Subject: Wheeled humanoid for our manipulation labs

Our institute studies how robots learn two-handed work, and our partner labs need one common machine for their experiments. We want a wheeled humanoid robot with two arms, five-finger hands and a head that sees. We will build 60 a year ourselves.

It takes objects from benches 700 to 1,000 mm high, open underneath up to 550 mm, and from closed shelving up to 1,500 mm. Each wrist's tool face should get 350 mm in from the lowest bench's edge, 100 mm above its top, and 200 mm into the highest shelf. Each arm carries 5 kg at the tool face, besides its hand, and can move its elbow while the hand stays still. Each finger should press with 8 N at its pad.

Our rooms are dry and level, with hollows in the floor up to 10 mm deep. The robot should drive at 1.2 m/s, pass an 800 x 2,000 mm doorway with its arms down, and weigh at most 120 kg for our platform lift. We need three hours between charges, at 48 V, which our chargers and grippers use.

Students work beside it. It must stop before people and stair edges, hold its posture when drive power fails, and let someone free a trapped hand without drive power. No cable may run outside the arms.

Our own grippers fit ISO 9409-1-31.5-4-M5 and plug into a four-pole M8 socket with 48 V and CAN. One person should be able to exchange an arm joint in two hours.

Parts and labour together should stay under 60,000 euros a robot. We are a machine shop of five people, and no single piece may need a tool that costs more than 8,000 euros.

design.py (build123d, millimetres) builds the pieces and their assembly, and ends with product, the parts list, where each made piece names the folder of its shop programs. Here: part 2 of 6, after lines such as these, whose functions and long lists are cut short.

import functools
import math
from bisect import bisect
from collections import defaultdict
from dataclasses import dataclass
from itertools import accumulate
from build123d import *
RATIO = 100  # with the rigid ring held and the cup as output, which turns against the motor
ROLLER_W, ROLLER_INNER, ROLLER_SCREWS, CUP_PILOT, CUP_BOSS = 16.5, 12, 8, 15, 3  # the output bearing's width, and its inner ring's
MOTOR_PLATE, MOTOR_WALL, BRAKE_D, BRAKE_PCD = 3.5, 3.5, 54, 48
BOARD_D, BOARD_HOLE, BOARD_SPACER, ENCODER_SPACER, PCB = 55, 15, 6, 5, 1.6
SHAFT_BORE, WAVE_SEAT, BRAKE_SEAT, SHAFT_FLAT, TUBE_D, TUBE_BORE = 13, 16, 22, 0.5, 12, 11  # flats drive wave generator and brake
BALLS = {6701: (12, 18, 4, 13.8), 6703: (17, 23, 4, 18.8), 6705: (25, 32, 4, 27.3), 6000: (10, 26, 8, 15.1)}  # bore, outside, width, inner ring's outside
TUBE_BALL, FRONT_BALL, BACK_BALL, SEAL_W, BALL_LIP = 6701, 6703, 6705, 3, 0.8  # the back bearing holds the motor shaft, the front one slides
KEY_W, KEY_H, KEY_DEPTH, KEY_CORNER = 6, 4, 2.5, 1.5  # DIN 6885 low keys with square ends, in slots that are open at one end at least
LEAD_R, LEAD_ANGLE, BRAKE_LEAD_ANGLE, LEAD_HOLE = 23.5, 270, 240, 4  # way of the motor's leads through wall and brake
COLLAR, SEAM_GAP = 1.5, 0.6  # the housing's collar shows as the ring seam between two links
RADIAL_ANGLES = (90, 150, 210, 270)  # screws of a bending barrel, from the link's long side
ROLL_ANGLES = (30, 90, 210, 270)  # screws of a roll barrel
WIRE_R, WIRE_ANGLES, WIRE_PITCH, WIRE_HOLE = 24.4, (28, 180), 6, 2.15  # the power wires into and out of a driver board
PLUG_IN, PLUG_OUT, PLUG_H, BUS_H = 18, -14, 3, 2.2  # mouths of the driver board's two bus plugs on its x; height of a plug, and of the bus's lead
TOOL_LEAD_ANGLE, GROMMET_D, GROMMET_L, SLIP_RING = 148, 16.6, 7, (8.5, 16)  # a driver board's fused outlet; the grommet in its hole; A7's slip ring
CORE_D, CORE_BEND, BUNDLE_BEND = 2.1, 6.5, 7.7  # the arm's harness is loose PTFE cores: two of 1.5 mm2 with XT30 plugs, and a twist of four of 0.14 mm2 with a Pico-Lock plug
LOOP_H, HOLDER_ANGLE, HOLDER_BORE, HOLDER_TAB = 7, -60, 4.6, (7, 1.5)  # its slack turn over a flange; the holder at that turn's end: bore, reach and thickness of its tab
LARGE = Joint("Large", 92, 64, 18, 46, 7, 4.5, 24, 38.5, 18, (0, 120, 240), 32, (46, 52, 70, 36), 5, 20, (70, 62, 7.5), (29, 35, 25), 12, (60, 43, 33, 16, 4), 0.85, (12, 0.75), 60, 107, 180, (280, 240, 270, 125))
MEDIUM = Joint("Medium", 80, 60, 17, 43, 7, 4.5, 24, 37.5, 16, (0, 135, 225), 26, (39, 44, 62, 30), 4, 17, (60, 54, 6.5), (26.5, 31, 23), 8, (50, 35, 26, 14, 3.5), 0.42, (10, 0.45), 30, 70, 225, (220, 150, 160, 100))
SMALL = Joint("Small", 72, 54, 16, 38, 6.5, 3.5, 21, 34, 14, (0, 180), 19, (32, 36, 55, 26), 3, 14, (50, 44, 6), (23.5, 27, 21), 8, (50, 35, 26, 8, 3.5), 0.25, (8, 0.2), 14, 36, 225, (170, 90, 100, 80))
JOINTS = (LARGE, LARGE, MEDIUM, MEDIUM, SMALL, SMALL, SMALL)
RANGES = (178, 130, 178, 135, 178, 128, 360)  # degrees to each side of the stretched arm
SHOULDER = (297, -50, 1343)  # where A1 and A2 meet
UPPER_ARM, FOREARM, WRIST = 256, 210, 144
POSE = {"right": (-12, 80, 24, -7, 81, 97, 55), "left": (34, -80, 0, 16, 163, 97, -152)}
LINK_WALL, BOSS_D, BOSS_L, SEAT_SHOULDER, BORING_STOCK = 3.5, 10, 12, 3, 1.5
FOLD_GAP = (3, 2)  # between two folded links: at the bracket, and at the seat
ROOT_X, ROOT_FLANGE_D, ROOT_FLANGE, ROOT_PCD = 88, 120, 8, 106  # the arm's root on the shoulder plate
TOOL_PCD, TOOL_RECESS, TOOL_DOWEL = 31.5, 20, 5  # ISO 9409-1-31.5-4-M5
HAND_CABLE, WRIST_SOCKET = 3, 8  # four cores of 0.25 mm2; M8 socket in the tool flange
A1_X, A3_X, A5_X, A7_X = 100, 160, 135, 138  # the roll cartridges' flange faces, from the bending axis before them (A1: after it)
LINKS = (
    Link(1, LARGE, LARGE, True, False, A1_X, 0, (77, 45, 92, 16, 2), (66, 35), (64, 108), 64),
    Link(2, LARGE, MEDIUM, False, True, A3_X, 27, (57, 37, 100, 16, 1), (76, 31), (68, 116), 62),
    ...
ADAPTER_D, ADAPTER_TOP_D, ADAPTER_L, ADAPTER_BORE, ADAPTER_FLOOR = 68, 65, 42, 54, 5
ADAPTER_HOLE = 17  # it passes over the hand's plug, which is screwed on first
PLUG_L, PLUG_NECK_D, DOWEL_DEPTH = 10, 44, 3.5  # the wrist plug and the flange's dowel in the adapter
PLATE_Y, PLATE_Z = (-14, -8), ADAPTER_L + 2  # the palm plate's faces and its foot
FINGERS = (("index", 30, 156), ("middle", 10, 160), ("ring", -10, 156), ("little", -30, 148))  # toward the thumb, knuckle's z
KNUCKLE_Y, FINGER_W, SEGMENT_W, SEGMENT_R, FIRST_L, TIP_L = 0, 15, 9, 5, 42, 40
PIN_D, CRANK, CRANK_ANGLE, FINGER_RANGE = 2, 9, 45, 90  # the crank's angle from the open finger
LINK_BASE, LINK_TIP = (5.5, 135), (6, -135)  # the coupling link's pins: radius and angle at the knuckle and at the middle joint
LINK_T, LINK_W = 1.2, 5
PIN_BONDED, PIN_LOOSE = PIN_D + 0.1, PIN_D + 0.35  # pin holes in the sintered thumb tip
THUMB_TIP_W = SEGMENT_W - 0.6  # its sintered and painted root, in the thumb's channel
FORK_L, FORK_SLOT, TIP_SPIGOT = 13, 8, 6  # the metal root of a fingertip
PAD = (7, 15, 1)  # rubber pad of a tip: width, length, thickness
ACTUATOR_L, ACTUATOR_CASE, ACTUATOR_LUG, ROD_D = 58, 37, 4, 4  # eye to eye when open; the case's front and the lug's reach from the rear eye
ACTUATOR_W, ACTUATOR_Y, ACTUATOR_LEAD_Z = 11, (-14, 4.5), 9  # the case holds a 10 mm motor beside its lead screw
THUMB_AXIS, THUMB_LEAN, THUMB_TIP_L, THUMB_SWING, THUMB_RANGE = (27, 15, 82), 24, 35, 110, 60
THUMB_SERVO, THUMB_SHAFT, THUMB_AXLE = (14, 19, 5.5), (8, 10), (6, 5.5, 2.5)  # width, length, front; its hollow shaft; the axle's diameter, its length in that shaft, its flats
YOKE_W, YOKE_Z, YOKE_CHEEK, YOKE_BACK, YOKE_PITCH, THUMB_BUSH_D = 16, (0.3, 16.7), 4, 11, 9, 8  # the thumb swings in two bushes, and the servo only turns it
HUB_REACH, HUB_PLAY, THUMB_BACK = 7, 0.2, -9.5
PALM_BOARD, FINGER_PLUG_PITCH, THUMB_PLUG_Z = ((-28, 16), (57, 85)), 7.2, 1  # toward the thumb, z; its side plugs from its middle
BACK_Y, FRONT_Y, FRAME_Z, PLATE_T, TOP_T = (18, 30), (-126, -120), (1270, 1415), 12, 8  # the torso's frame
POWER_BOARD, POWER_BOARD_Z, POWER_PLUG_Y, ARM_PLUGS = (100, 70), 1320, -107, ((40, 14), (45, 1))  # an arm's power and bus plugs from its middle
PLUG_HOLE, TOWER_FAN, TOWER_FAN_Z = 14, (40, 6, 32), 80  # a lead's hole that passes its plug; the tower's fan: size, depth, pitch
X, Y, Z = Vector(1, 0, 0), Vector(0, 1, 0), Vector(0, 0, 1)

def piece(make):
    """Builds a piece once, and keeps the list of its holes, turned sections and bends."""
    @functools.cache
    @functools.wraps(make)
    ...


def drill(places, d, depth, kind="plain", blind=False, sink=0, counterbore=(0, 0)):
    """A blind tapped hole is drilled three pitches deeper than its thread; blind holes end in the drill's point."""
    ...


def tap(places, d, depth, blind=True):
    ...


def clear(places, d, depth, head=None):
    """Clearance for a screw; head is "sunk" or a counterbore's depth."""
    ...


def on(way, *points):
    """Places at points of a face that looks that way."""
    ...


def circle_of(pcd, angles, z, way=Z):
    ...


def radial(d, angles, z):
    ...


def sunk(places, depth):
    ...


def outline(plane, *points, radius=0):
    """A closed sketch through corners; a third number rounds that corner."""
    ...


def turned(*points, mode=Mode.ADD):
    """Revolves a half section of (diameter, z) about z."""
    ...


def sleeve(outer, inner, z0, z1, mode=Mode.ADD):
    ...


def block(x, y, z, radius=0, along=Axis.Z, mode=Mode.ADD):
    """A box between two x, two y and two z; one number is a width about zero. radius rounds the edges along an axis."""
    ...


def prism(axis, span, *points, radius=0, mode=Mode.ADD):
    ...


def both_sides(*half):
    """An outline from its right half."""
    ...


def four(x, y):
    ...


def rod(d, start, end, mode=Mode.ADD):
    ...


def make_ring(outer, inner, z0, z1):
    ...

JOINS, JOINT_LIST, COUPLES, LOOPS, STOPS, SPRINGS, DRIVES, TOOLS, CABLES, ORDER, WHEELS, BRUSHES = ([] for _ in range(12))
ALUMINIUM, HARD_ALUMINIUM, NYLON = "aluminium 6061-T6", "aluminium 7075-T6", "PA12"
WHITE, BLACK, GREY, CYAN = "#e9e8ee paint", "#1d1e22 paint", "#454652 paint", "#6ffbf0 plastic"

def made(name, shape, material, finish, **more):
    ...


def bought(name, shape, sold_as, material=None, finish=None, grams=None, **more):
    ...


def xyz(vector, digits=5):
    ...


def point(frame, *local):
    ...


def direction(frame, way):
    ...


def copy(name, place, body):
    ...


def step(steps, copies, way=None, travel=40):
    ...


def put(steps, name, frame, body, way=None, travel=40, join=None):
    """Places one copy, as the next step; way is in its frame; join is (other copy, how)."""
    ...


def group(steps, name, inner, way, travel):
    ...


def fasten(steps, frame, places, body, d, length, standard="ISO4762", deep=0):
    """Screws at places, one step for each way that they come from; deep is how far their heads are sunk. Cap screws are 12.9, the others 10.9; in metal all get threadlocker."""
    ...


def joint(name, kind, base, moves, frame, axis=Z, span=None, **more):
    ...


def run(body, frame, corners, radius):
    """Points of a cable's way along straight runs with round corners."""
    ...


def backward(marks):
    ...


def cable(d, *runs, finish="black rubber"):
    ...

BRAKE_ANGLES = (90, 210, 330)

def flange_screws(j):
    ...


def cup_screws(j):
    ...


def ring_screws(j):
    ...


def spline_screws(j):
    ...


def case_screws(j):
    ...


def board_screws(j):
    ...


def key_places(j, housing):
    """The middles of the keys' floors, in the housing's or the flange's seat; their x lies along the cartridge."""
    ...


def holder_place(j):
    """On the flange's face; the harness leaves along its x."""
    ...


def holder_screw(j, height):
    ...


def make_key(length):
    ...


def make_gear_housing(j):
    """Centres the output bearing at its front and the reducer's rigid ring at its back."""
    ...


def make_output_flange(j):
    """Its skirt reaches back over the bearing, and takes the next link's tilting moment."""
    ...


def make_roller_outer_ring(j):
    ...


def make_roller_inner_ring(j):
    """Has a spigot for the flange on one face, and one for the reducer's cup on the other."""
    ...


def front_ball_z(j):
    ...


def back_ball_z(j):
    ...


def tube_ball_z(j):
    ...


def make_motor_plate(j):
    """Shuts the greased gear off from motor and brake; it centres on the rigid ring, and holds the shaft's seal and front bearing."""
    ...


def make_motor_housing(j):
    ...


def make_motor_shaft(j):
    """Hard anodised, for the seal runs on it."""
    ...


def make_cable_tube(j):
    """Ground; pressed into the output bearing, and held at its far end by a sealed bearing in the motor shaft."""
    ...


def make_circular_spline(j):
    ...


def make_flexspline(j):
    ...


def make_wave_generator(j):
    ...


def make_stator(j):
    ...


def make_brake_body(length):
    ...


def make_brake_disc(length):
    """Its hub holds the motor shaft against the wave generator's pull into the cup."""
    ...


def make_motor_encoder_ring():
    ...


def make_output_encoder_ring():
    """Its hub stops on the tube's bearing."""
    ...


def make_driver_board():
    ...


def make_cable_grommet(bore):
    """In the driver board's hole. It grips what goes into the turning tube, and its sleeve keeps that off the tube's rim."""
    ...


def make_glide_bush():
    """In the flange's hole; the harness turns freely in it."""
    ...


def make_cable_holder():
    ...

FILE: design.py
@piece
def make_slip_ring_case():
    d, length = SLIP_RING
    with BuildPart() as case:
        turned((0, 0), (d, 0), (d, -length), (5.05, -length), (5.05, 6 - length), (0, 6 - length))
    return case.part


@piece
def make_wrist_socket():
    """In the last flange's hole; its mouth lies flush with the tool face."""
    with BuildPart() as body:
        turned((0, SMALL.floor), (TUBE_BORE + 0.05, SMALL.floor), (TUBE_BORE + 0.05, 0), (14, 0), (14, -1), (WRIST_SOCKET, -1), (WRIST_SOCKET, A7_X - WRIST), (0, A7_X - WRIST))
    return body.part


def ball_bearing(steps, number, frame, way, outer, inner, travel=45):
    """Both rings of a sealed deep groove bearing, each on its body."""
    bore, outside, width, middle = BALLS[number]
    sold = (f"BEARING {number}",) if number == 6000 else (f"thin sealed ball bearing {number}-2RS, {bore} x {outside} x {width}", "bearing steel", "ground steel", round(bore / 8, 1))
    rings = [copy(bought(f"Bearing {number} outer ring", make_ring(outside, middle + 0.1, 0, width), *sold), frame, outer), copy(bought(f"Bearing {number} inner ring", make_ring(middle, bore, 0, width), *sold), frame, inner)]
    step(steps, rings, direction(frame, way), travel)
    return rings


def cartridge(steps, name, j, at, out, fixed, output, last):
    """Builds one joint on the bench; at places its housing, out what turns with its flange. Returns its stator and rotor, wave generator and flexspline."""
    rotor_body, size, (brake_l, brake_nm), motor, spindle, gear = f"{name} rotor", j.name, j.brake, [], [], []
    roller = f"crossed roller output bearing for strain wave size {j.gear}, {TUBE_D} x {j.roller[2]} x {ROLLER_W}, preloaded and sealed, both rings tapped"
    reducer = f"strain wave reducer, high-torque hollow cup set {j.gear}, {j.cup[0]} long, {RATIO} to 1, {j.rated} N m mean, {j.peak} N m peak"
    frameless = f"frameless torque motor {j.motor[0]} x {j.motor[3]}, 48 V, {j.motor_nm} N m"
    brake = f"flat spring-applied robot joint brake {BRAKE_D} x {brake_l}, {brake_nm} N m, 48 V 5 W, collared hub, bore {BRAKE_SEAT} with a flat"
    key = bought(f"Key {KEY_W}x{KEY_H}x{j.key}", make_key(j.key), f"low parallel key DIN 6885 B {KEY_W} x {KEY_H} x {j.key}", "steel C45", "bright steel", round(0.19 * j.key, 1))
    shaft_d, seal_d = BALLS[FRONT_BALL][:2]

    rings = [copy(bought(f"{size} output bearing outer ring", make_roller_outer_ring(j), roller, "bearing steel", "ground steel", 0.52 * j.grams[0]), at, fixed),
             copy(bought(f"{size} output bearing inner ring", make_roller_inner_ring(j), roller, "bearing steel", "ground steel", 0.48 * j.grams[0]), out, output)]
    step(steps, rings)
    flange = put(steps, made(f"{size} output flange", make_output_flange(j), HARD_ALUMINIUM, "aluminium"), out, output, -Z, 15)
    fasten(steps, out, flange_screws(j), output, j.screw, 10 if j is SMALL else 12, "ISO10642")
    tube = put(steps, made(f"{size} cable tube", make_cable_tube(j), "stainless steel 304", "stainless steel"), out, output, Z, 20, (rings[1], "press"))
    housing = put(steps, made(f"{size} gear housing", make_gear_housing(j), ALUMINIUM, "#9a9aa2 anodised aluminium"), at, fixed, Z, 85)
    fasten(steps, at, ring_screws(j), fixed, 3, 8, deep=16)
    for frame, body, holder in ((at, fixed, housing), (out, output, flange)):
        for place in key_places(j, holder is housing):
            put(steps, key, frame * place, body, Z, 8, (holder, "glue"))
    cup = put(steps, bought(f"{size} flexspline", make_flexspline(j), reducer, "alloy steel", "bright steel", 0.18 * j.grams[1]), out, output, Z, 85)
    fasten(steps, out, cup_screws(j), output, j.screw, 8 if j is SMALL else 10, deep=20)

    shaft = put(spindle, made(f"{size} motor shaft", make_motor_shaft(j), HARD_ALUMINIUM, "dark grey anodised aluminium"), at, rotor_body)
    rotor = put(spindle, bought(f"{size} rotor", make_ring(j.motor[1] - 1.2, j.motor[2], j.z_stack, j.z_stack + j.motor[3]), frameless, "steel ring with neodymium magnets", "nickel", 0.3 * j.grams[2]), at, rotor_body, -Z, 40, (shaft, "glue"))
    front = ball_bearing(spindle, FRONT_BALL, at * Pos(0, 0, front_ball_z(j)), -Z, fixed, rotor_body, 20)  # its outer ring slides in the plate
    back = ball_bearing(spindle, BACK_BALL, at * Pos(0, 0, back_ball_z(j)), Z, fixed, rotor_body, 22)
    case = put(motor, made(f"{size} motor housing", make_motor_housing(j), ALUMINIUM, "aluminium"), at, fixed)
    stator = put(motor, bought(f"{size} stator", make_stator(j), frameless, "laminated silicon steel", "copper", 0.7 * j.grams[2]), at, fixed, -Z, 30, (case, "glue"))
    group(motor, f"{name} spindle", spindle, direction(at, -Z), 50)
    plate = put(gear, made(f"{size} motor plate", make_motor_plate(j), HARD_ALUMINIUM, "aluminium"), at, fixed)
    put(gear, bought("Shaft seal", make_ring(seal_d + 0.4, shaft_d - 0.4, 0, SEAL_W), f"rotary lip seal {shaft_d} x {seal_d} x {SEAL_W}, NBR", "rubber NBR", "black rubber", 1), at * Pos(0, 0, j.z_plate), fixed, -Z, 8, (plate, "press"))
    put(gear, bought(f"{size} circular spline", make_circular_spline(j), reducer, "ductile iron", "grey steel", 0.44 * j.grams[1]), at, fixed, -Z, 10)
    fasten(gear, at, spline_screws(j), fixed, 3, 8, "ISO10642")
    group(motor, f"{name} plate", gear, direction(at, -Z), 20)
    wave = put(motor, bought(f"{size} wave generator", make_wave_generator(j), reducer, "bearing steel", "bright steel", 0.38 * j.grams[1]), at, rotor_body, -Z, 15, (shaft, "glue"))
    group(steps, f"{name} motor", motor, direction(at, Z), 65)  # its shaft is turned slowly as it enters the cup
    fasten(steps, at, case_screws(j), fixed, 2.5, 12)

    parts = [copy(bought(f"{size} brake body", make_brake_body(brake_l), brake, "mild steel S235", "zinc steel", 0.85 * j.grams[3]), at * Pos(0, 0, j.z_brake), fixed),
             copy(bought(f"{size} brake disc", make_brake_disc(brake_l), brake, "steel hub, disc with linings", "black linings", 0.15 * j.grams[3]), at * Pos(0, 0, j.z_brake), rotor_body)]
    step(steps, parts, direction(at, Z), 20)
    steady = ball_bearing(steps, TUBE_BALL, at * Pos(0, 0, tube_ball_z(j)), Z, rotor_body, output, 12)
    put(steps, bought("Motor encoder ring", make_motor_encoder_ring(), "magnetic nonius encoder ring 43, 32 and 31 pole pairs of 2 mm, bore 22", "steel", "black", 18), at * Pos(0, 0, j.z_rings), rotor_body, Z, 10, (shaft, "glue"))
    put(steps, bought("Output encoder ring", make_output_encoder_ring(), "magnetic nonius encoder ring 29, 32 and 31 pole pairs of 1.28 mm, bore 12", "steel", "black", 6), at * Pos(0, 0, j.z_rings), output, Z, 10, (tube, "glue"))
    spacer = bought("Encoder spacer", make_ring(4, 2.7, 0, ENCODER_SPACER), "brass round spacer M2.5 x 5, plain, outside 4", "brass", "nickel", 0.3)
    step(steps, [copy(spacer, at * p, fixed) for p in circle_of(BRAKE_PCD, BRAKE_ANGLES, j.z_rings)], direction(at, Z), 10)
    board, top = put(steps, made("Driver board", make_driver_board(), "FR4", "green"), at * Pos(0, 0, j.z_board), fixed, Z, 10), at * Pos(0, 0, j.length)
    fasten(steps, at, board_screws(j), fixed, 2.5, brake_l + 10, "ISO7380")
    if last:
        put(steps, bought("Wrist socket", make_wrist_socket(), "M8 panel connector, four poles, keyed, 60 V 3 A, press-in, with leads", "brass", "nickel", 5, threads=male_thread(WRIST_SOCKET, -1, A7_X - WRIST, 1)), out, output, -Z, 10, (flange, "press"))
        driver = put(steps, bought("Slip ring bush", make_ring(TUBE_BORE + 0.2, 4.8, -SLIP_RING[1] - 3, -SLIP_RING[1] - 0.5), "rubber bush for an 11 mm bore, grips 5", "rubber NBR", "black rubber", 0.3), out * Pos(0, 0, j.length), output, Z, 25, (tube, "press"))  # it turns the slip ring's rotor
        grommet = put(steps, bought("Slip ring grommet", make_cable_grommet(SLIP_RING[0] - 0.2), "grommet with sleeve for a 15 mm hole, grips 8.5", "rubber NBR", "black rubber", 0.4), top, fixed, Z, 10, (board, "press"))
        capsule = "capsule slip ring {} x {}, four gold rings, 60 V 2 A, with leads".format(*SLIP_RING)
        slip = [copy(bought("Slip ring case", make_slip_ring_case(), capsule, "pa6", "black plastic", 3), top, fixed),
                copy(bought("Slip ring rotor", make_ring(5, 0, -SLIP_RING[1] - 3, 5.95 - SLIP_RING[1]), capsule, "pa6", "black plastic", 1), out * Pos(0, 0, j.length), output)]
        step(steps, slip, direction(at, Z), 25)
        JOINS.extend([[slip[0], grommet, "press"], [slip[1], driver, "press"]])
        x, y, _ = circle_of(2 * WIRE_R, [TOOL_LEAD_ANGLE], 0)[0].position
        cable(1.8, run(fixed, top, [(x, y, 0), (x, y, 7), (1, 1.5, 7), (1, 1.5, 0)], 5.5), finish="red rubber")  # the fused 48 V and its return
        cable(1.8, run(fixed, top, [(PLUG_OUT, 0, BUS_H), (PLUG_OUT + 2.5, 0, BUS_H), (PLUG_OUT + 7, -1, 6.5), (1.5, -1.5, 6.5), (1.5, -1.5, 0)], 5.5), finish="grey rubber")  # CAN
        cable(HAND_CABLE, run(output, out, [(0, 0, j.length - SLIP_RING[1] - 3), (0, 0, j.floor)], 0))
    else:
        put(steps, bought("Glide bush", make_glide_bush(), "slit snap-in cable bush for an 11 mm hole, bore 8, with a rounded mouth", "pa6", "white plastic", 0.2), out, output, -Z, 10, (flange, "press"))
        put(steps, bought("Cable holder", make_cable_holder(), "screw-on open cable clip for bundles of 4 to 5 mm, M3", "pa6", "white plastic", 0.4), out * holder_place(j), output, Z, 10)
        fasten(steps, out, [holder_screw(j, HOLDER_TAB[1])], output, 3, 6, "ISO7380")
        put(steps, bought("Cable grommet", make_cable_grommet(HOLDER_BORE), "slit strain relief grommet with sleeve for a 15 mm hole, grips 4.5 to 5", "rubber NBR", "black rubber", 0.7), top, fixed, Z, 10, (board, "press"))
    JOINS.extend([[front[1], shaft, "press"], [back[0], case, "glue"], [back[1], shaft, "press"], [steady[0], shaft, "glue"], [steady[1], tube, "press"], [parts[1], shaft, "glue"]])  # retaining compound

    lead = circle_of(2 * LEAD_R, [LEAD_ANGLE], 0)[0]
    cable(2.5, run(fixed, at * lead, [(0, 0, j.z_wall - 1), (0, 0, j.z_board)], 0), finish="red rubber")  # three phases and thermistor; one lead
    cable(1.2, run(fixed, at * circle_of(BRAKE_PCD, [BRAKE_LEAD_ANGLE], 0)[0], [(0, 0, j.z_rings), (0, 0, j.z_board)], 0), finish="red rubber")  # brake coil
    return [stator, rotor], [wave, cup]


# ---------------------------------------------------------------- the links' sculpted form


def corner(a, b, radius):
    """How far a point lies outside two faces that meet in a round edge; a and b are its distances from them."""
    a, b = a + radius, b + radius
    return math.hypot(max(a, 0), max(b, 0)) + min(max(a, b), 0) - radius


def blend(a, b, width):
    """The same for two bodies that flow into each other over a width."""
    return min(a, b) - (max(width - abs(a - b), 0) ** 2 / (4 * width) if width > 0 else 0)


def ease(value, start, end):
    t = min(max((value - start) / (end - start), 0), 1)
    return t * t * (3 - 2 * t)


def link_distance(k, x, y, z):
    """How far a point lies outside the link's barrels and bracket."""
    bend_r, roll_r, (tail_x, tail_r), (nose_x, nose_r, full_x, nose_edge, crown) = k.bend.barrel / 2, k.roll.barrel / 2, k.tail, k.nose
    r, lean, arch = math.hypot(x, y), math.asin((bend_r - tail_r) / tail_x), min(nose_x - bend_r, 14)
    along = x * math.cos(lean) - abs(y) * math.sin(lean)
    plan = r - bend_r if along < 0 else math.hypot(x - tail_x, y) - tail_r if along > tail_x * math.cos(lean) else x * math.sin(lean) + abs(y) * math.cos(lean) - bend_r
    sides = blend(r - bend_r, corner(plan, k.under - z + y * y / 250, 14), arch * max(x / max(r, 1), 0) ** 3 * (1 - ease(z, k.under + 4, k.under + 16)))
    bracket = corner(sides, z - k.bend.half + (k.bend.half - roll_r + 4) * ease(x, *k.slope), k.bend.edge)
    barrel = corner(math.hypot(y, z) - nose_r - (roll_r - nose_r) * ease(x, nose_x, full_x), nose_x - 1 - x + crown * min(y * y + z * z, 600) / 600, nose_edge)
    return blend(bracket, barrel, (arch + (24 - arch) * max(ease(z, k.under, k.under + 14), ease(x, nose_x + 2, nose_x + 20))) * ease(z, k.under - 30, k.under - 10) * (1 - ease(x, k.x_mouth - 22, k.x_mouth - 2)))


def link_skin(k, x, y, z):
    """Links 1, 3 and 5 are scooped on both flanks, where the next link lies when the joint is folded. The scoop runs out before the roll barrel's seat."""
    own = link_distance(k, x, y, z)
    if k.number % 2 == 0:
        return own
    fold, other = math.radians(180 - RANGES[k.number]), LINKS[k.number]
    u, v = x * math.cos(fold) + abs(y) * math.sin(fold), x * math.sin(fold) - abs(y) * math.cos(fold)
    seat = ease(x, k.flange_x - 18, k.flange_x - 3)
    scoop = corner(link_distance(other, u, v, -z), k.bend.barrel / 2 + 4 - u, 10) - FOLD_GAP[0] + (FOLD_GAP[0] - FOLD_GAP[1]) * seat
    return -blend(-own, scoop, 5 * ease(math.hypot(x, y), k.bend.barrel / 2, k.bend.barrel / 2 + 12) * (1 - seat))


def link_stations(k):
    """Lines across the link in its side view, from the bending barrel's mouth round the bracket to the roll barrel's mouth: (inner point, outer point)."""
    bend_r, roll_r, top = k.bend.barrel / 2, k.roll.barrel / 2, k.bend.half
    nose_x, end = k.nose[0], k.x_mouth + 8
    arch_x, arch_z = (bend_r + nose_x) / 2, k.under - 12
    inner = [(arch_x, min(k.z_mouth - 8, arch_z - 8)), (arch_x, arch_z), (arch_x, arch_z), (arch_x, arch_z), (arch_x, arch_z), (nose_x - 4, -roll_r + 4), (nose_x + 14, -roll_r - 4), (end, -roll_r - 4)]
    outer = [(-bend_r, inner[0][1]), (-bend_r, max(arch_z, top - 40)), (-bend_r, top - 6), (-bend_r + 24, top), (arch_x, top), (nose_x + 24, top), (nose_x + 34, top), (end, top)]
    steps = [(i, n / count) for i, count in enumerate((12, 14, 12, 16, 36, 16, 12)) for n in range(count + (i == 6))]
    return [[Vector(p[i][0], 0, p[i][1]) * (1 - t) + Vector(p[i + 1][0], 0, p[i + 1][1]) * t for p in (inner, outer)] for i, t in steps]


def link_section(k, wall, a, b):
    """Half of the link's outline on the line a to b, from the inner side round to the outer one."""
    def surface(centre, way):
        def outside(t):
            return link_skin(k, centre[0] + way[0] * t, way[1] * t, centre[2] + way[2] * t) + wall
        far, out = 0.0, outside(0)
        while out < 0:
            near, inside = far, out
            far += max(-0.9 * out, 0.7)
            out = outside(far)
        return Vector(centre) + Vector(way) * (near + (far - near) * inside / (inside - out))

    across = (b - a).normalized()
    deepest = min((tuple(a + (b - a) * (i / 10)) for i in range(1, 10)), key=lambda p: link_skin(k, *p))
    ends = [surface(deepest, tuple(across * sign)) for sign in (-1, 1)]
    centre, high = tuple((ends[0] + ends[1]) / 2), (ends[1] - ends[0]).length / 2
    wide = surface(centre, (0, 1, 0)).Y
    turns = [math.pi * i / SECTION_STEPS for i in range(SECTION_STEPS + 1)]
    return [tuple(surface(centre, tuple((across * (-high * math.cos(t)) + Vector(0, wide * math.sin(t), 0)).normalized()))) for t in turns]


def evenly(rows, count):
    """Sections at even steps, each the mean of its neighbours: a loft through uneven ones would ripple."""
    run = [0, *accumulate(sum(map(math.dist, a, b)) for a, b in zip(rows, rows[1:]))]
    step, sections = run[-1] / (count - 1), []
    for n in range(count):
        near = []
        for offset, weight in ((-1, 1), (-0.5, 3), (0, 4), (0.5, 3), (1, 1)) if 0 < n < count - 1 else ((0, 12),):
            i = min(bisect(run, (n + offset) * step), len(run) - 1)
            t = ((n + offset) * step - run[i - 1]) / (run[i] - run[i - 1])
            near += [(rows[i - 1], (1 - t) * weight / 12), (rows[i], t * weight / 12)]
        sections.append([Vector(*(sum(row[p][c] * w for row, w in near) for c in range(3))) for p in range(len(rows[0]))])
    return sections


@functools.cache
def link_body(k, wall=0.0):
    """The link as one loft, mirrored about its middle plane; with a wall, the room inside it."""
    sections = []
    for half in evenly([link_section(k, wall, a, b) for a, b in link_stations(k)], LINK_SECTIONS):
        ways = [Vector(0, sign * (4 * half[i].Y / 3 - half[i + sign].Y / 6), 0) for i, sign in ((1, 1), (-2, -1))]
        sections.append(Wire([Edge.make_spline(half, ways, parameters=list(range(len(half))), scale=False)]))
    side = Shell.make_loft(sections).faces()[0]
    caps = [Face(Wire([w.edge(), w.edge().mirror(Plane.XZ)])) for w in (sections[0], sections[-1])]
    return Solid(Shell([side, side.mirror(Plane.XZ), *caps])).fix()


SECTION_STEPS, LINK_SECTIONS = 16, 40

# ---------------------------------------------------------------- links, covers and the arms


def bend_frame(k):
    """Where the bending cartridge lies in a link."""
    return Pos(0, 0, -k.bend.front) if k.holds_bend else Pos(0, 0, k.bend.front) * Rot(180, 0, 0)


def roll_frame(k):
    """Where the roll cartridge lies in a link; its screws lie evenly about the cover's side."""
    return Plane(origin=(k.flange_x, 0, 0), x_dir=Z, z_dir=-X if k.holds_roll else X).location * Rot(0, 0, 30)


def link_seats(k):
    """Both bored seats: the cartridge's frame and size, its z at the link's mouth and at the seat's inner end, whether it takes a housing, its screws' angles."""
    return [(frame, j, j.z_seam if holds else j.z_seam - COLLAR - SEAM_GAP, j.z_radial + 6 if holds else 0, holds, angles)
            for frame, j, holds, angles in ((bend_frame(k), k.bend, k.holds_bend, RADIAL_ANGLES), (roll_frame(k), k.roll, k.holds_roll, ROLL_ANGLES))]


def seat_screws(j, holds, angles):
    return radial(j.barrel - 0.8, angles, j.z_radial if holds else j.flange / 2)


def seat_screw_length(j, holds):
    """The screws of a housing end within its wall."""
    return 8 if holds and j is MEDIUM else 10


def keyway_top(j):
    return j.bore / 2 + KEY_H - KEY_DEPTH + 0.1


def keyways(frame, j, z0, z1):
    """For a cartridge's keys, which carry the joint's torque and set its zero"""
    slot = Solid.make_box(keyway_top(j), KEY_W + 0.02, abs(z1 - z0), Plane((0, -KEY_W / 2 - 0.01, min(z0, z1))))
    for angle in j.key_angles:
        add(frame * Rot(0, 0, angle) * slot, mode=Mode.SUBTRACT)


def along(frame, d, z0, z1):
    return Solid.make_cylinder(d / 2, abs(z1 - z0), Plane(frame * Pos(0, 0, min(z0, z1))))


def cover_screws(k):
    y = next(n / 2 for n in range(100, 0, -1) if link_skin(k, k.screw_x, n / 2, k.seat) < -BOSS_D / 2 - 1)
    return on(Z, (k.screw_x, y, k.seat), (k.screw_x, -y, k.seat))


@functools.cache
def link_room(k, wall=LINK_WALL):
    """The hollow of a link as cast, less its seats and bosses."""
    solid = [along(p, BOSS_D, -BOSS_L, 30) for p in cover_screws(k)]
    for frame, j, mouth, end, holds, _ in link_seats(k):
        out, inner = (mouth - 30, end - 1) if holds else (mouth + 30, -SEAT_SHOULDER - 1)
        solid.append(along(frame, j.barrel - 1.5, out, inner) - along(frame, j.bore - 2 * (BORING_STOCK if holds else SEAT_SHOULDER), out, inner))
    return link_body(k, wall).cut(*solid)


def ring_seams(k, out=0):
    """V-grooves, 0.6 deep, that are cast into the roll barrel."""
    r = k.roll.barrel / 2 - 0.6 + out
    return [Solid.revolve(Face(Wire.make_polygon([(x, r, 0), (x + 3, r + 2, 0), (x - 3, r + 2, 0)])), 360, Axis.X) for x in (k.x_mouth - back for back in k.rings)]


@piece
def make_link(k):
    with BuildPart() as link:
        add(link_body(k))
        for room in (link_room(k), *ring_seams(k)):
            add(room, mode=Mode.SUBTRACT)
        block((-60, 200), 140, (k.seat, 90), mode=Mode.SUBTRACT)
        for frame, j, mouth, end, holds, angles in link_seats(k):
            out = -1 if holds else 1
            add(along(frame, j.barrel + 3, mouth, mouth + 40 * out), mode=Mode.SUBTRACT)
            add(along(frame, j.bore, mouth, end), mode=Mode.SUBTRACT)
            add(Solid.make_cone(j.bore / 2 + 0.5, j.bore / 2 - 0.5, 1, Plane(origin=point(frame, 0, 0, mouth), z_dir=direction(frame, Z * -out))), mode=Mode.SUBTRACT)
            keyways(frame, j, mouth, end)
            clear([frame * p for p in seat_screws(j, holds, angles)], 3, 4.5, "sunk")
        if k.board_room:
            add(along(roll_frame(k), k.board_room, k.roll.z_radial, k.roll.length + 1.5), mode=Mode.SUBTRACT)
        tap(cover_screws(k), 3, 7)
    return link.part


@piece
def make_link_cover(k):
    with BuildPart() as cover:
        add(link_body(k))
        add(link_body(k, LINK_WALL).cut(*[along(p, BOSS_D, -BOSS_L, 30) for p in cover_screws(k)]), mode=Mode.SUBTRACT)
        block((-60, 200), 140, (-60, k.seat), mode=Mode.SUBTRACT)
        clear(sunk(cover_screws(k), -20), 3, 20, 16)
    return cover.part


ROOT_END = SHOULDER[0] - A1_X - ROOT_X  # in the A1 cartridge's z


@piece
def make_arm_root():
    j, back = LARGE, ROOT_END
    with BuildPart() as root:
        turned((j.bore + 1, j.z_seam), (j.barrel, j.z_seam), (j.barrel, back - ROOT_FLANGE), (ROOT_FLANGE_D, back - ROOT_FLANGE), (ROOT_FLANGE_D, back), (j.bore + 2, back), (j.bore + 2, back + 3), (j.bore + 1, back + 3.5),
               (j.bore - 4, back + 3.5), (j.bore - 4, back - 2), (j.bore, back - 2), (j.bore, j.z_seam + 0.5))
        keyways(Pos(), j, j.z_seam, j.z_radial + 6)
        clear(seat_screws(j, True, ROLL_ANGLES), 3, 4.5, "sunk")
        tap(circle_of(ROOT_PCD, 6, back), 6, ROOT_FLANGE, blind=False)
    return root.part


TOOL_FACE = WRIST - A7_X


@piece
def make_tool_flange():
    j, mouth = SMALL, SMALL.z_seam - COLLAR - SEAM_GAP
    with BuildPart() as flange:
        turned((TOOL_RECESS, -TOOL_FACE), (j.barrel - 4, -TOOL_FACE), (j.barrel - 2, -TOOL_FACE + 1), (j.barrel, 0), (j.barrel, mouth), (j.bore + 1, mouth), (j.bore, mouth - 0.5), (j.bore, 0), (TOOL_RECESS, 0))
        keyways(Pos(), j, 0, mouth)
        clear(seat_screws(j, False, ROLL_ANGLES), 3, 4.5, "sunk")
        tap(circle_of(TOOL_PCD, (45, 135, 225, 315), -TOOL_FACE, -Z), 5, TOOL_FACE, blind=False)
        drill(circle_of(TOOL_PCD, [0], -TOOL_FACE, -Z), TOOL_DOWEL, TOOL_FACE, "reamed")
    return flange.part


def arm_frames(side):
    sign, pose, frames = 1 if side == "left" else -1, POSE[side], []
    at = Pos(sign * SHOULDER[0], *SHOULDER[1:]) * Rot(0, 0, 90 - 90 * sign)
    root = at * Plane(origin=(-A1_X, 0, 0), x_dir=Z, z_dir=-X).location * Rot(0, 0, 30)
    for i, length in enumerate((UPPER_ARM, FOREARM, WRIST)):
        at = at * Rot(pose[2 * i], 0, 0)
        frames += [at * Rot(0, 0, 180), at * Rot(0, 0, pose[2 * i + 1]) * Rot(180, 0, 0)]
        at = at * Rot(0, 0, pose[2 * i + 1]) * Pos(length, 0, 0)
    return root, frames, at * Rot(pose[6], 0, 0) * Plane(origin=(0, 0, 0), x_dir=Z, z_dir=X).location


BOARD_SIDE, BOARD_TOP, ROOT_WAY = (50, 4), (33, -12), (23, 8)  # where the harness comes from: over a bending joint's board, over a roll joint's, and through the shoulder plate


def core_offsets(side, way):
    """Of the bus, the 48 V core and the return from the middle of their bundle."""
    return [side.rotate(Axis((0, 0, 0), way), 120 * n) * (CORE_D / math.sqrt(3)) for n in range(3)]


def wire_holes(angle):
    return [(Rot(0, 0, angle) * Pos(WIRE_R, side * WIRE_PITCH / 2)).position for side in (1, -1)]


def into_tube(body, at, j):
    """The three cores from a board's inner plug and wire holes through its grommet."""
    top, (bus, *power), deep = at * Pos(0, 0, j.length), core_offsets(-X, Z), Z * -12
    return [run(body, top, [(PLUG_OUT, 0, BUS_H), bus + Z * BUS_H, bus + deep], CORE_BEND),
            *[run(body, top, [hole, hole + Z * CORE_BEND, core + Z * CORE_BEND, core + deep], CORE_BEND) for hole, core in zip(wire_holes(WIRE_ANGLES[1]), power)]]


def off_board(body, at, j, toward):
    """The three cores from a board's outer plug and wire holes, as they leave for a point over the board's plane."""
    top, mouth, aim = at * Pos(0, 0, j.length), Vector(PLUG_IN, 0, BUS_H), Vector(*toward, CORE_BEND)
    corners = [(mouth, mouth + X * 3.5), *[(hole, hole + Z * CORE_BEND) for hole in wire_holes(WIRE_ANGLES[0])[::-1]]]
    return [run(body, top, [end, bend, bend + (aim - bend).normalized() * CORE_BEND], CORE_BEND) for end, bend in corners]


def slack_turn(body, at, j):
    """Along the tube, out of the glide bush and once round to the holder. The turn opens and closes as the joint turns; with the tube it is a quarter of a metre of loose cores."""
    at, bend = at * Rot(0, 0, HOLDER_ANGLE), BUNDLE_BEND
    first, marks = bend * (1 + math.sqrt(2)), run(body, at, [(0, 0, j.z_motor), (0, 0, -LOOP_H), (bend, 0, -LOOP_H)], bend)
    marks.append([body, point(at, 2 * bend, bend, -LOOP_H), direction(at, Y)])
    for angle in range(45, 361, 45):
        turn = at * Rot(0, 0, angle)
        marks.append([body, point(turn, first + (j.loop - first) * ease(angle, 45, 360), 0, -LOOP_H), direction(turn, Y)])
    return marks


def carried(side, before, after):
    """A direction square to a cable, round a bend from one way to another."""
    return side - (before + after) * (side.dot(after) / (1 + before.dot(after)))

def harness(starts, middle, ends):
    """Three loose cores, which lie side by side along the middle and part at both ends."""
    bus, plus, minus = [Vector(marks[-1][1]) for marks in starts]
    side, marks = 2 * bus - plus - minus, []
    for body, at, way in middle:
        side = (side - Vector(way) * side.dot(Vector(way))).normalized() if not marks else carried(side, Vector(marks[-1][2]), Vector(way))
        marks.append([body, [xyz(Vector(at) + offset) for offset in core_offsets(side, -Vector(way))], way])
    for n, colour in enumerate(("grey", "red", "black")):
        cable(CORE_D, starts[n], [[body, points[n], way] for body, points, way in marks], backward(ends[n]), finish=f"{colour} rubber")


def past_holder(frame, j):
    """The harness's way through a flange's holder."""
    return [(frame * holder_place(j) * Pos(reach, 0, LOOP_H)).position for reach in (0, 9)]


def arm_cables(root, frames, bodies):
    """Power and CAN from board to board. Each length is gripped in its board's grommet, and next by the holder on its joint's flange."""
    side, (x, z), (bus_x, bus_z) = math.copysign(1, root.position.X), *ARM_PLUGS
    sockets = [run("torso", Pos(0, POWER_PLUG_Y, POWER_BOARD_Z), [(side * u, 0, v), (side * u, 2, v)], 0) for u, v in ((bus_x, bus_z), (x - 2.5, z), (x + 2.5, z))]
    start, (behind, inside) = Vector(side * x, POWER_PLUG_Y + 25, POWER_BOARD_Z + z), [(root * Pos(*ROOT_WAY, LARGE.length + rise)).position for rise in (52, 32)]
    top, mouth = root * Pos(0, 0, LARGE.length), Vector(PLUG_IN, 0, BUS_H)
    ends = [[mouth, mouth + X * CORE_BEND, mouth + (X + Z) * CORE_BEND], *[[hole, hole + Z * CORE_BEND] for hole in wire_holes(WIRE_ANGLES[0])[::-1]]]
    harness(sockets, run("torso", Pos(), [start, start + Y * 15, behind, inside], BUNDLE_BEND), [run("torso", top, corners, CORE_BEND) for corners in ends])
    starts = into_tube("torso", root, LARGE)
    for k, frame, body in zip(LINKS, frames, bodies[1:]):
        bend, roll, crown = frame * bend_frame(k), frame * roll_frame(k), k.bend.half - LINK_WALL - LOOP_H
        gate, drop = Vector(BOARD_SIDE[0], 0, crown), (roll_frame(k) * Pos(*BOARD_TOP, k.roll.length + CORE_BEND)).position
        from_bend, from_roll, over = past_holder(bend_frame(k), k.bend), past_holder(roll_frame(k), k.roll), (drop.X, drop.Y, crown)
        if k.holds_bend and k.holds_roll:
            harness(off_board(body, bend, k.bend, BOARD_SIDE), run(body, frame, [(drop.X - 9, drop.Y, crown), over, drop], BUNDLE_BEND), off_board(body, roll, k.roll, BOARD_TOP))
        elif k.holds_roll:
            harness(starts, slack_turn(body, bend, k.bend) + run(body, frame, [*from_bend, over, drop], BUNDLE_BEND)[1:], off_board(body, roll, k.roll, BOARD_TOP))
        elif k.holds_bend:
            harness(starts, slack_turn(body, roll, k.roll) + run(body, frame, [*from_roll, (from_roll[1].X - 8, 0, crown - 14), gate + X * 12, gate], BUNDLE_BEND)[1:], off_board(body, bend, k.bend, BOARD_SIDE))
        else:
            middle = slack_turn(body, roll, k.roll) + run(body, frame, [*from_roll, gate + X * 4, *from_bend[::-1]], BUNDLE_BEND)[1:-1] + backward(slack_turn(body, bend, k.bend))
            harness(starts, middle, into_tube(bodies[6], frames[5] * bend_frame(LINKS[5]), SMALL))
        starts = into_tube(body, roll, k.roll) if k.holds_roll else into_tube(body, bend, k.bend)


def arm(steps, side):
    """Builds an arm from its root out. Returns the tool face's frame and the last body."""
    root, frames, tool = arm_frames(side)
    bodies = ["torso"] + [f"{side} link {n}" for n in range(1, 8)]
    shells = [(made("Arm root", make_arm_root(), ALUMINIUM, WHITE), root)]
    shells += [(made(f"Link {k.number}", make_link(k), "aluminium A356", WHITE), f) for k, f in zip(LINKS, frames)]
    shells += [(made("Tool flange", make_tool_flange(), ALUMINIUM, WHITE), tool * Pos(0, 0, -TOOL_FACE) * Rot(180, 0, 0))]
    shoulder = []
    put(shoulder, *shells[0], "torso")
    for n, j in enumerate(JOINTS):
        name, bends, turned_round = f"{side} A{n + 1}", n % 2, n == 5
        seat = bend_frame if bends else roll_frame
        ends = [root if n == 0 else frames[n - 1] * seat(LINKS[n - 1]), shells[7][1] if n == 6 else frames[n] * seat(LINKS[n])]
        (at, fixed), (flange_at, output) = list(zip(ends, bodies[n:]))[::-1 if turned_round else 1]
        angles, outward, bench = RADIAL_ANGLES if bends else ROLL_ANGLES, Z if turned_round else -Z, []
        motor, gears = cartridge(bench, name, j, at, flange_at, fixed, output, n == 6)
        group(steps if n else shoulder, name, bench, direction(at, outward), 25 if turned_round else 80)
        fasten(steps if n else shoulder, ends[0], seat_screws(j, not turned_round, angles), bodies[n], 3, seat_screw_length(j, not turned_round), "ISO10642")
        if not n:
            steps += [{"group": f"{side} shoulder", "steps": shoulder}, {"put": [f"@{side} shoulder"], "path": [direction(root, Z * -8), [0, -160, 0]]}]
            fasten(steps, root, circle_of(ROOT_PCD, 6, ROOT_END + PLATE_T), "torso", 6, 20)
        shell = copy(*shells[n + 1], bodies[n + 1])
        step(steps, [shell], direction(at, outward), 80 if bends else 25)
        fasten(steps, ends[1], seat_screws(j, turned_round, angles), bodies[n + 1], 3, seat_screw_length(j, turned_round), "ISO10642")
        axis = Z if bends and not turned_round else -Z
        joint(name, "hinge", bodies[n], bodies[n + 1], at * Pos(0, 0, (j.z_roller + j.z_cup) / 2), axis, (-RANGES[n] - POSE[side][n], RANGES[n] - POSE[side][n]))
        joint(f"{name} rotor", "hinge", fixed, f"{name} rotor", at * Pos(0, 0, j.z_stack), axis)
        COUPLES.append({"follows": f"{name} rotor", "drive": name, "ratio": RATIO if turned_round else -RATIO, "between": gears, "unit": True})
        DRIVES.append({"joint": name, "by": motor, "rated": j.rated, "peak": j.peak, "speed": j.speed, "brake": True})
    for k, frame in zip(LINKS, frames):
        put(steps, made(f"Link {k.number} cover", make_link_cover(k), NYLON, WHITE), frame, bodies[k.number], Z, 20)
        fasten(steps, frame, sunk(cover_screws(k), -4), bodies[k.number], 3, 10, deep=16)
    TOOLS.append({"on": shell, "at": xyz(tool.position), "payload_kg": 5})  # the arm's rating, at the flange and besides the hand; held level in the fingers, 130 further out, it is 4 kg
    arm_cables(root, frames, bodies)
    return tool, bodies[7]


# ---------------------------------------------------------------- hands. A finger lies along z from its knuckle and curls toward +y


def polar(radius, angle):
    """A point (y, z) at an angle from z toward y."""
    return radius * math.sin(math.radians(angle)), radius * math.cos(math.radians(angle))


def across(x, *points, way=X):
    return on(way, *[(x, y, z) for y, z in points])


def curled(angle):
    return Rot(-angle, 0, 0)


REAR_EYE = (polar(CRANK, CRANK_ANGLE)[0], polar(CRANK, CRANK_ANGLE)[1] - ACTUATOR_L)
LINK_L = math.dist(polar(*LINK_BASE), (polar(*LINK_TIP)[0], polar(*LINK_TIP)[1] + FIRST_L))
CHANNEL, BASE_BACK = SEGMENT_W + 0.1, PLATE_Y[1] - KNUCKLE_Y
BASE_SCREWS, CASE_ROOM, WEB, KNUCKLE_ROOM = (-10.4, -52.4), (REAR_EYE[1] + ACTUATOR_LUG - 0.6, REAR_EYE[1] + ACTUATOR_CASE + 1.2), -1, -7.4  # along z; the y of the web before the case


def tip_angle(curl):
    """How far the coupling link turns the fingertip against the first segment."""
    (ay, az), (my, mz) = polar(*LINK_BASE), polar(FIRST_L, curl)
    far = math.dist((ay, az), (my, mz))
    return (math.degrees(math.atan2(ay - my, az - mz)) + math.degrees(math.acos((LINK_TIP[0] ** 2 + far ** 2 - LINK_L ** 2) / (2 * LINK_TIP[0] * far))) - LINK_TIP[1] - curl + 180) % 360 - 180


def side_view(width, *circles):
    """The hulls of each two successive (y, z, radius) circles, as one plate about x = 0."""
    with BuildSketch(Plane.YZ) as sketch:
        for (y0, z0, r0), (y1, z1, r1) in zip(circles, circles[1:]):
            turn, spread = math.atan2(z1 - z0, y1 - y0), math.acos((r0 - r1) / math.hypot(y1 - y0, z1 - z0))
            Polygon(*[(y + r * math.cos(turn + s * spread), z + r * math.sin(turn + s * spread)) for y, z, r, s in ((y0, z0, r0, -1), (y1, z1, r1, -1), (y1, z1, r1, 1), (y0, z0, r0, 1))], align=None)
        for y, z, r in circles:
            with Locations((y, z)):
                Circle(r)
    extrude(sketch.sketch, amount=width / 2, both=True)


def actuator_room(rear, lug_floor):
    """The channel for lug, rod and crank, the wider pocket for the case, and the knuckle's slot, as (x, y, z, corner radius)."""
    return ((CHANNEL, (lug_floor, 40), (rear, CASE_ROOM[0] + 12), 3.1), (CHANNEL, (WEB, 40), (CASE_ROOM[1] - 12, 12), 3.1),
            (ACTUATOR_W + 0.4, (BASE_BACK, 40), CASE_ROOM, 3.1), (CHANNEL, (-20, WEB), (KNUCKLE_ROOM, 12), 2.1))


FINGER_ROOM, THUMB_ROOM = actuator_room(REAR_EYE[1] - 10, 0), actuator_room(REAR_EYE[1] - ACTUATOR_LUG - 0.6, REAR_EYE[0] - ACTUATOR_LUG - 0.5)


@piece
def make_finger_base():
    rear, top = REAR_EYE[1] - 5, REAR_EYE[0] + 4
    with BuildPart() as base:
        extrude(outline(Plane.YZ, (BASE_BACK, rear), (top, rear, 3), (top, 1.5, 3), (4, 6, 3), (BASE_BACK, 6, 5)), amount=FINGER_W / 2, both=True)
        for pocket in FINGER_ROOM:
            block(*pocket, Axis.Y, Mode.SUBTRACT)
        drill(across(FINGER_W / 2, (0, 0), REAR_EYE), PIN_D, FINGER_W, "reamed")
        drill(across(FINGER_W / 2, polar(*LINK_BASE)), PIN_D, (FINGER_W - CHANNEL) / 2, "reamed")
        tap(on(-Y, *[(0, BASE_BACK, z) for z in BASE_SCREWS]), 3, -BASE_BACK, blind=False)
    return base.part


@piece
def make_first_segment():
    crank = polar(CRANK, CRANK_ANGLE)
    with BuildPart() as segment:
        side_view(SEGMENT_W, (*crank, 3), (0, 0, SEGMENT_R), (0, FIRST_L, SEGMENT_R - 0.5))
        side_view(SEGMENT_W, (*crank, 3), (0, 18, SEGMENT_R - 1))
        block(ROD_D + 0.2, (2.5, 20), (-10, 24), mode=Mode.SUBTRACT)
        drill(across(SEGMENT_W / 2, (0, 0), (0, FIRST_L)), PIN_D + 0.05, SEGMENT_W, "reamed")
        drill(across(SEGMENT_W / 2, crank), PIN_D, SEGMENT_W, "reamed")
    return segment.part


def through_sections(rows):
    """A loft along z through rows of (z, half width, back, front, fullness)."""
    sections, ways = [], [(math.cos(a), math.sin(a)) for a in (math.pi * (m + 0.5) / 16 for m in range(32))]
    for z, half, back, front, full in rows:
        points = [(half * u * (size := (abs(u) ** full + abs(v) ** full) ** (-1 / full)), (front + back + (front - back) * v * size) / 2, z) for u, v in ways]
        sections.append(Wire([Edge.make_spline(points, periodic=True, parameters=list(range(33)))]))
    return Solid.make_loft(sections)


def lofted(rows, wall=0):
    """The same with smooth steps between few rows; with a wall, the room inside."""
    sections = []
    for i in range(3 * len(rows) - 2):
        n, t = min(i // 3, len(rows) - 2), i / 3 - min(i // 3, len(rows) - 2)
        p = [rows[min(max(n + m, 0), len(rows) - 1)] for m in (-1, 0, 1, 2)]
        span = p[2][0] - p[1][0]
        z, half, back, front, full = [(1 + 2 * t) * (1 - t) ** 2 * b + t * t * (3 - 2 * t) * c + span * t * (1 - t) * ((1 - t) * (c - a) / (p[2][0] - p[0][0]) - t * (d - b) / (p[3][0] - p[1][0])) for a, b, c, d in zip(*p)]
        sections.append((z, half - wall, back + wall, front - wall, full))
    return through_sections(sections)


@piece
def make_tip_fork():
    link = polar(*LINK_TIP)
    with BuildPart() as fork:
        side_view(FINGER_W, (*link, 3), (0, 0, 6))
        prism("x", (-FINGER_W / 2, FINGER_W / 2), (link[0] - 2.9, link[1]), (6, 0), (6, FORK_L), (-6, FORK_L))
        block(CHANNEL, 30, (-12, FORK_SLOT), 2.1, Axis.Y, Mode.SUBTRACT)
        drill(across(FINGER_W / 2, (0, 0)), PIN_D, FINGER_W, "reamed")
        drill(across(FINGER_W / 2, link), PIN_D, (FINGER_W - CHANNEL) / 2, "reamed")
        drill(on(Z, (0, 0, FORK_L)), TIP_SPIGOT + 0.2, FORK_L - FORK_SLOT + 0.3)
    return fork.part


FINGERTIP = ((FORK_L, 7.2, -6, 6, 4), (26, 6, -3.5, 6.5, 2.8), (TIP_L - 4, 4.6, 0, 7, 2.3), (TIP_L, 2.2, 2, 5.6, 2))
THUMB_TIP = ((6, 6.5, -5.6, 7.5, 3), (16, 6.8, -5.5, 6.5, 3), (25, 5.6, -4.5, 4.5, 2.6), (THUMB_TIP_L - 3, 4.2, -3.5, 2.5, 2.2), (THUMB_TIP_L, 2.2, -2.2, 1, 2))


@piece
def make_grip_pad(rows):
    """Lies in a recess on the gripping side of a tip"""
    with BuildPart() as pad:
        add(lofted(rows))
        block(PAD[0], (rows[-1][2] + 2, 12), (rows[-1][0] - 4.5 - PAD[1], rows[-1][0] - 4.5), mode=Mode.INTERSECT)
        add(Pos(0, -PAD[2], 0) * lofted(rows), mode=Mode.SUBTRACT)
    return pad.part


@piece
def make_fingertip():
    with BuildPart() as tip:
        add(lofted(FINGERTIP))
        add(make_grip_pad(FINGERTIP), mode=Mode.SUBTRACT)
        rod(TIP_SPIGOT, (0, 0, FORK_SLOT + 0.5), (0, 0, FORK_L + 1))
    return tip.part


@piece
def make_grooved_pin(length):
    """The ridges at its outer end are drawn as a band"""
    with BuildPart() as grooved:
        turned((0, 0), (PIN_D, 0), (PIN_D, length - 1.8), (PIN_D + 0.05, length - 1.8), (PIN_D + 0.05, length), (0, length))
    return grooved.part


@piece
def make_coupling_link():
    with BuildPart() as link:
        with BuildSketch():
            SlotCenterPoint((LINK_L / 2, 0), (0, 0), LINK_W)
        extrude(amount=LINK_T)
        drill(on(Z, (0, 0, LINK_T), (LINK_L, 0, LINK_T)), PIN_D + 0.05, LINK_T, "reamed")
    return link.part


@piece
def make_link_pin():
    """Its ridges, which hold it, aren't drawn"""
    with BuildPart() as pin:
        turned((0, -4), (PIN_D, -4), (PIN_D, 0), (3.5, 0), (3, 0.7), (1.6, 1.2), (0, 1.2))
    return pin.part


@piece
def make_actuator_case():
    with BuildPart() as case:
        block(ACTUATOR_W, ACTUATOR_Y, (ACTUATOR_LUG, ACTUATOR_CASE), 3, Axis.Y)
        block(SEGMENT_W, (-ACTUATOR_LUG, ACTUATOR_Y[1]), (-ACTUATOR_LUG, ACTUATOR_CASE / 2), 3, Axis.Y)
        drill(across(SEGMENT_W / 2, (0, 0)), PIN_D + 0.05, SEGMENT_W)
        drill(on(Z, (0, 0, ACTUATOR_CASE)), ROD_D + 0.06, 27, "flat", blind=True)
    return case.part


@piece
def make_actuator_rod():
    with BuildPart() as push_rod:
        rod(ROD_D - 0.01, (0, 0, -32), (0, 0, 0))
        rod(4.6, (-ROD_D / 2, 0, 0), (ROD_D / 2, 0, 0))
        drill(across(ROD_D / 2, (0, 0)), PIN_D + 0.05, ROD_D)
    return push_rod.part


THUMB_KNUCKLE = curled(-THUMB_LEAN) * Pos(0, -19, 70)  # from the swing axis; the thumb curls toward it
HUB_Z, YOKE_MIDDLE = (YOKE_Z[0] + YOKE_CHEEK + HUB_PLAY, YOKE_Z[1] - YOKE_CHEEK - HUB_PLAY), sum(YOKE_Z) / 2


def thumb_set_screw(side):
    """On the axle's flat, from either flank of the hub."""
    return across(side * FINGER_W / 2, (0, YOKE_MIDDLE), way=X * side)[0]


def yoke_screws(y, way):
    """From the swing axis."""
    return on(way, *[(x, y - THUMB_AXIS[1], YOKE_MIDDLE + z) for x, z in four(YOKE_PITCH / 2, YOKE_PITCH / 2)])


@piece
def make_thumb_base():
    """The thumb's first segment with its hub, about its knuckle; the actuator lies in its channel."""
    hub, (low, high) = THUMB_KNUCKLE.inverse(), HUB_Z
    heel, foot, top, throat = [tuple((hub * Pos(0, y, z)).position)[1:] for y, z in ((-33, low), (HUB_REACH, low), (HUB_REACH, high), (-12, high))]
    with BuildPart() as thumb:
        prism("x", (-FINGER_W / 2, FINGER_W / 2), (THUMB_BACK, heel[1], 3), (*foot, 1), (*top, 1), (*throat, 4.5), (12, -22, 20), (4.2, 5.5, 4.5), (-4.5, 5.5, 4.5), (THUMB_BACK, CASE_ROOM[1] + 2, 12))
        for pocket in THUMB_ROOM:
            block(*pocket, Axis.Y, Mode.SUBTRACT)
        drill(across(FINGER_W / 2, (0, 0), REAR_EYE), PIN_D, FINGER_W, "reamed")
        drill([hub * on(-Z, (0, 0, low))[0]], THUMB_AXLE[0], high - low + 1, "reamed")
        tap([hub * thumb_set_screw(1)], 3, FINGER_W, blind=False)
    return thumb.part


@piece
def make_thumb_yoke():
    """About the swing axis. At the actuator's peak each of its bushes bears 430 N, 18 MPa"""
    half, foot = YOKE_W / 2, PLATE_Y[1] - THUMB_AXIS[1]
    with BuildPart() as yoke:
        prism("z", YOKE_Z, *both_sides((half, foot), (half, half, half - 0.5)))
        block(2 * YOKE_W, (-YOKE_BACK, YOKE_W), (YOKE_Z[0] + YOKE_CHEEK, YOKE_Z[1] - YOKE_CHEEK), mode=Mode.SUBTRACT)
        drill(on(Z, (0, 0, YOKE_Z[1])), THUMB_BUSH_D, YOKE_Z[1] - YOKE_Z[0], "reamed")
        tap(yoke_screws(PLATE_Y[1], -Y), 3, 7)
    return yoke.part


AXLE_FLATS = ((-THUMB_AXLE[1] - 2, 0), (YOKE_MIDDLE - 3, YOKE_MIDDLE + 3))  # for the servo's shaft and for the set screw


@piece
def make_thumb_axle():
    d, low, high = THUMB_AXLE[0] - 0.02, -THUMB_AXLE[1], YOKE_Z[1]
    with BuildPart() as axle:
        turned((0, low), (d - 0.8, low), (d, low + 0.4), (d, high - 0.4), (d - 0.8, high), (0, high))
        for span in AXLE_FLATS:
            block((THUMB_AXLE[2], d), 2 * d, span, mode=Mode.SUBTRACT)
    return axle.part


@piece
def make_set_screw(d, length):
    with BuildPart() as screw:
        sleeve(d, 0, -length, 0)
        with BuildSketch():
            RegularPolygon(d / 4, 6, major_radius=False)
        extrude(amount=-0.6 * d, mode=Mode.SUBTRACT)
    return screw.part


@piece
def make_thumb_tip():
    crank = polar(CRANK, CRANK_ANGLE)
    with BuildPart() as tip:
        add(lofted(THUMB_TIP))
        add(make_grip_pad(THUMB_TIP), mode=Mode.SUBTRACT)
        side_view(THUMB_TIP_W, (*crank, 3), (0, 0, SEGMENT_R), (0, 10, SEGMENT_R))
        block(ROD_D + 0.4, (2.5, 20), (-10, 10), mode=Mode.SUBTRACT)
        for x in (-1, 1):
            extrude(outline(Plane.YZ.offset(x * THUMB_TIP_W / 2), (-9, 0), (12, 0), (12, 14), (0, 7.5), (-9, 7.5)), amount=5, dir=X * x, mode=Mode.SUBTRACT)
        drill(across(THUMB_TIP_W / 2, (0, 0)), PIN_LOOSE, THUMB_TIP_W)
        drill(across(THUMB_TIP_W / 2, crank), PIN_BONDED, THUMB_TIP_W)
    return tip.part


SERVO_SCREWS = (-5, -14)


@piece
def make_thumb_servo():
    width, length, front = THUMB_SERVO
    with BuildPart() as case:
        block(width, (PLATE_Y[1] - THUMB_AXIS[1], front), (-length, 0), 5)
        drill(on(Z, (0, 0, 0)), THUMB_SHAFT[0] + 0.05, THUMB_SHAFT[1], "flat", blind=True)
        tap(on(-Y, *[(0, PLATE_Y[1] - THUMB_AXIS[1], z) for z in SERVO_SCREWS]), 3, 6)
    return case.part


@piece
def make_thumb_servo_shaft():
    (d, length), (bore, depth, flat) = THUMB_SHAFT, THUMB_AXLE
    with BuildPart() as shaft:
        turned((0, -length), (d - 0.01, -length), (d - 0.01, 0), (bore + 0.1, 0), (bore + 0.1, -depth - 0.5), (0, -depth - 0.5))
        block((flat + 0.03, bore / 2 + 0.2), 3.6, (-depth - 0.5, 0))
    return shaft.part


ADAPTER_SCREWS, PLUG_SCREWS = (45, 135, 225, 315), (0, 90, 180, 270)


@piece
def make_hand_adapter():
    seat = ADAPTER_L - PLUG_L
    with BuildPart() as adapter:
        turned((ADAPTER_HOLE, -3), (TOOL_RECESS - 1, -3), (TOOL_RECESS - 0.03, -2.5), (TOOL_RECESS - 0.03, 0), (ADAPTER_D - 2, 0), (ADAPTER_D, 1), (ADAPTER_TOP_D, ADAPTER_L - 1.5), (ADAPTER_TOP_D - 3, ADAPTER_L), (ADAPTER_BORE + 3, ADAPTER_L),
               (ADAPTER_BORE + 2, ADAPTER_L - 0.5), (ADAPTER_BORE + 2, seat), (ADAPTER_BORE, seat), (ADAPTER_BORE, ADAPTER_FLOOR), (ADAPTER_HOLE, ADAPTER_FLOOR))
        clear(circle_of(TOOL_PCD, ADAPTER_SCREWS, ADAPTER_FLOOR), 5, ADAPTER_FLOOR)
        drill(circle_of(TOOL_PCD, [0], 0, -Z), TOOL_DOWEL + 0.03, DOWEL_DEPTH, "flat", blind=True)
        clear(radial(ADAPTER_TOP_D - 0.6, PLUG_SCREWS, seat + PLUG_L / 2 - 1), 3, 5, "sunk")
    return adapter.part


HAND_PLUG_Z, HAND_PLUG_OUTLET, SLACK_R = 14, 7.5, 18  # the hand's lead leaves its plug sideways, and lies in one turn in the adapter


@piece
def make_hand_plug():
    """Its knurled nut stands 6 out of the tool face."""
    with BuildPart() as plug:
        turned((WRIST_SOCKET, -4.5), (11, -4.5), (11, 6), (9, 6), (9, HAND_PLUG_Z + 3), (7, HAND_PLUG_Z + 4), (0, HAND_PLUG_Z + 4), (0, 0), (WRIST_SOCKET, 0))
        rod(HAND_CABLE + 1, (0, 0, HAND_PLUG_Z), (0, -HAND_PLUG_OUTLET, HAND_PLUG_Z))
    return plug.part


def plate_screws(z, way):
    return on(way, *[(x, sum(PLATE_Y) / 2, z) for x in (-13, -5, 5, 13)])


@piece
def make_wrist_plug():
    seat, d = ADAPTER_L - PLUG_L, ADAPTER_BORE + 1.96
    with BuildPart() as plug:
        turned((PLUG_HOLE, seat), (d - 1, seat), (d, seat + 0.5), (d, ADAPTER_L - 1), (PLUG_NECK_D, ADAPTER_L - 1), (PLUG_NECK_D, PLATE_Z), (PLUG_HOLE, PLATE_Z))
        tap(radial(ADAPTER_BORE + 2, PLUG_SCREWS, seat + PLUG_L / 2 - 1), 3, 7)
        clear(plate_screws(seat, -Z), 3, PLATE_Z - seat, 3.5)
    return plug.part


FRONT_BOSSES, BACK_BOSSES = ((0, 51), (-4, 93)), ((0, 70), (0, 104))


def palm_board_screws():
    (x0, x1), (z0, z1) = PALM_BOARD
    return (x0 + 4, z1 - 4), (x1 - 4, z0 + 4)


@piece
def make_palm_plate():
    """Drawn for the left hand, with the thumb at +x; the right hand has it turned over."""
    back, front = PLATE_Y
    with BuildPart() as plate:
        side, top = ((17, PLATE_Z), (17, 50, 6), (31, 65, 8), (35, 80, 8)), [(math.copysign(35, x) if abs(x) > 20 else x, z + BASE_SCREWS[0] + 5, 3) for _, x, z in FINGERS]
        extrude(outline(Plane.XZ.offset(-back), *side, *top, *both_sides(*side)[len(side):]), amount=front - back, dir=Y)
        clear([Pos(*THUMB_AXIS) * p for p in yoke_screws(front, Y)], 3, front - back)
        clear(on(Y, *[(x, front, z + s) for _, x, z in FINGERS for s in BASE_SCREWS], *[(THUMB_AXIS[0], front, THUMB_AXIS[2] + z) for z in SERVO_SCREWS]), 3, front - back)
        tap(on(Y, *[(x, front, z) for x, z in FRONT_BOSSES + BACK_BOSSES]), 3, front - back, blind=False)
        tap(on(Y, *[(x, front, z) for x, z in palm_board_screws()]), 2.5, front - back, blind=False)
        tap(plate_screws(PLATE_Z, -Z), 3, 6.5)
    return plate.part


@piece
def make_palm_board():
    (x0, x1), (z0, z1) = PALM_BOARD
    with BuildPart() as board:
        block(x1 - x0, z1 - z0, (0, PCB), 2)
        drill(on(Z, *[(x * ((x1 - x0) / 2 - 4), y * ((z1 - z0) / 2 - 4), PCB) for x in (-1, 1) for y in (-1, 1)]), 2.7, PCB)
    return board.part


def thumb_frame(sign, swing):
    return Pos(sign * THUMB_AXIS[0], *THUMB_AXIS[1:]) * Rot(0, 0, sign * (90 + swing))
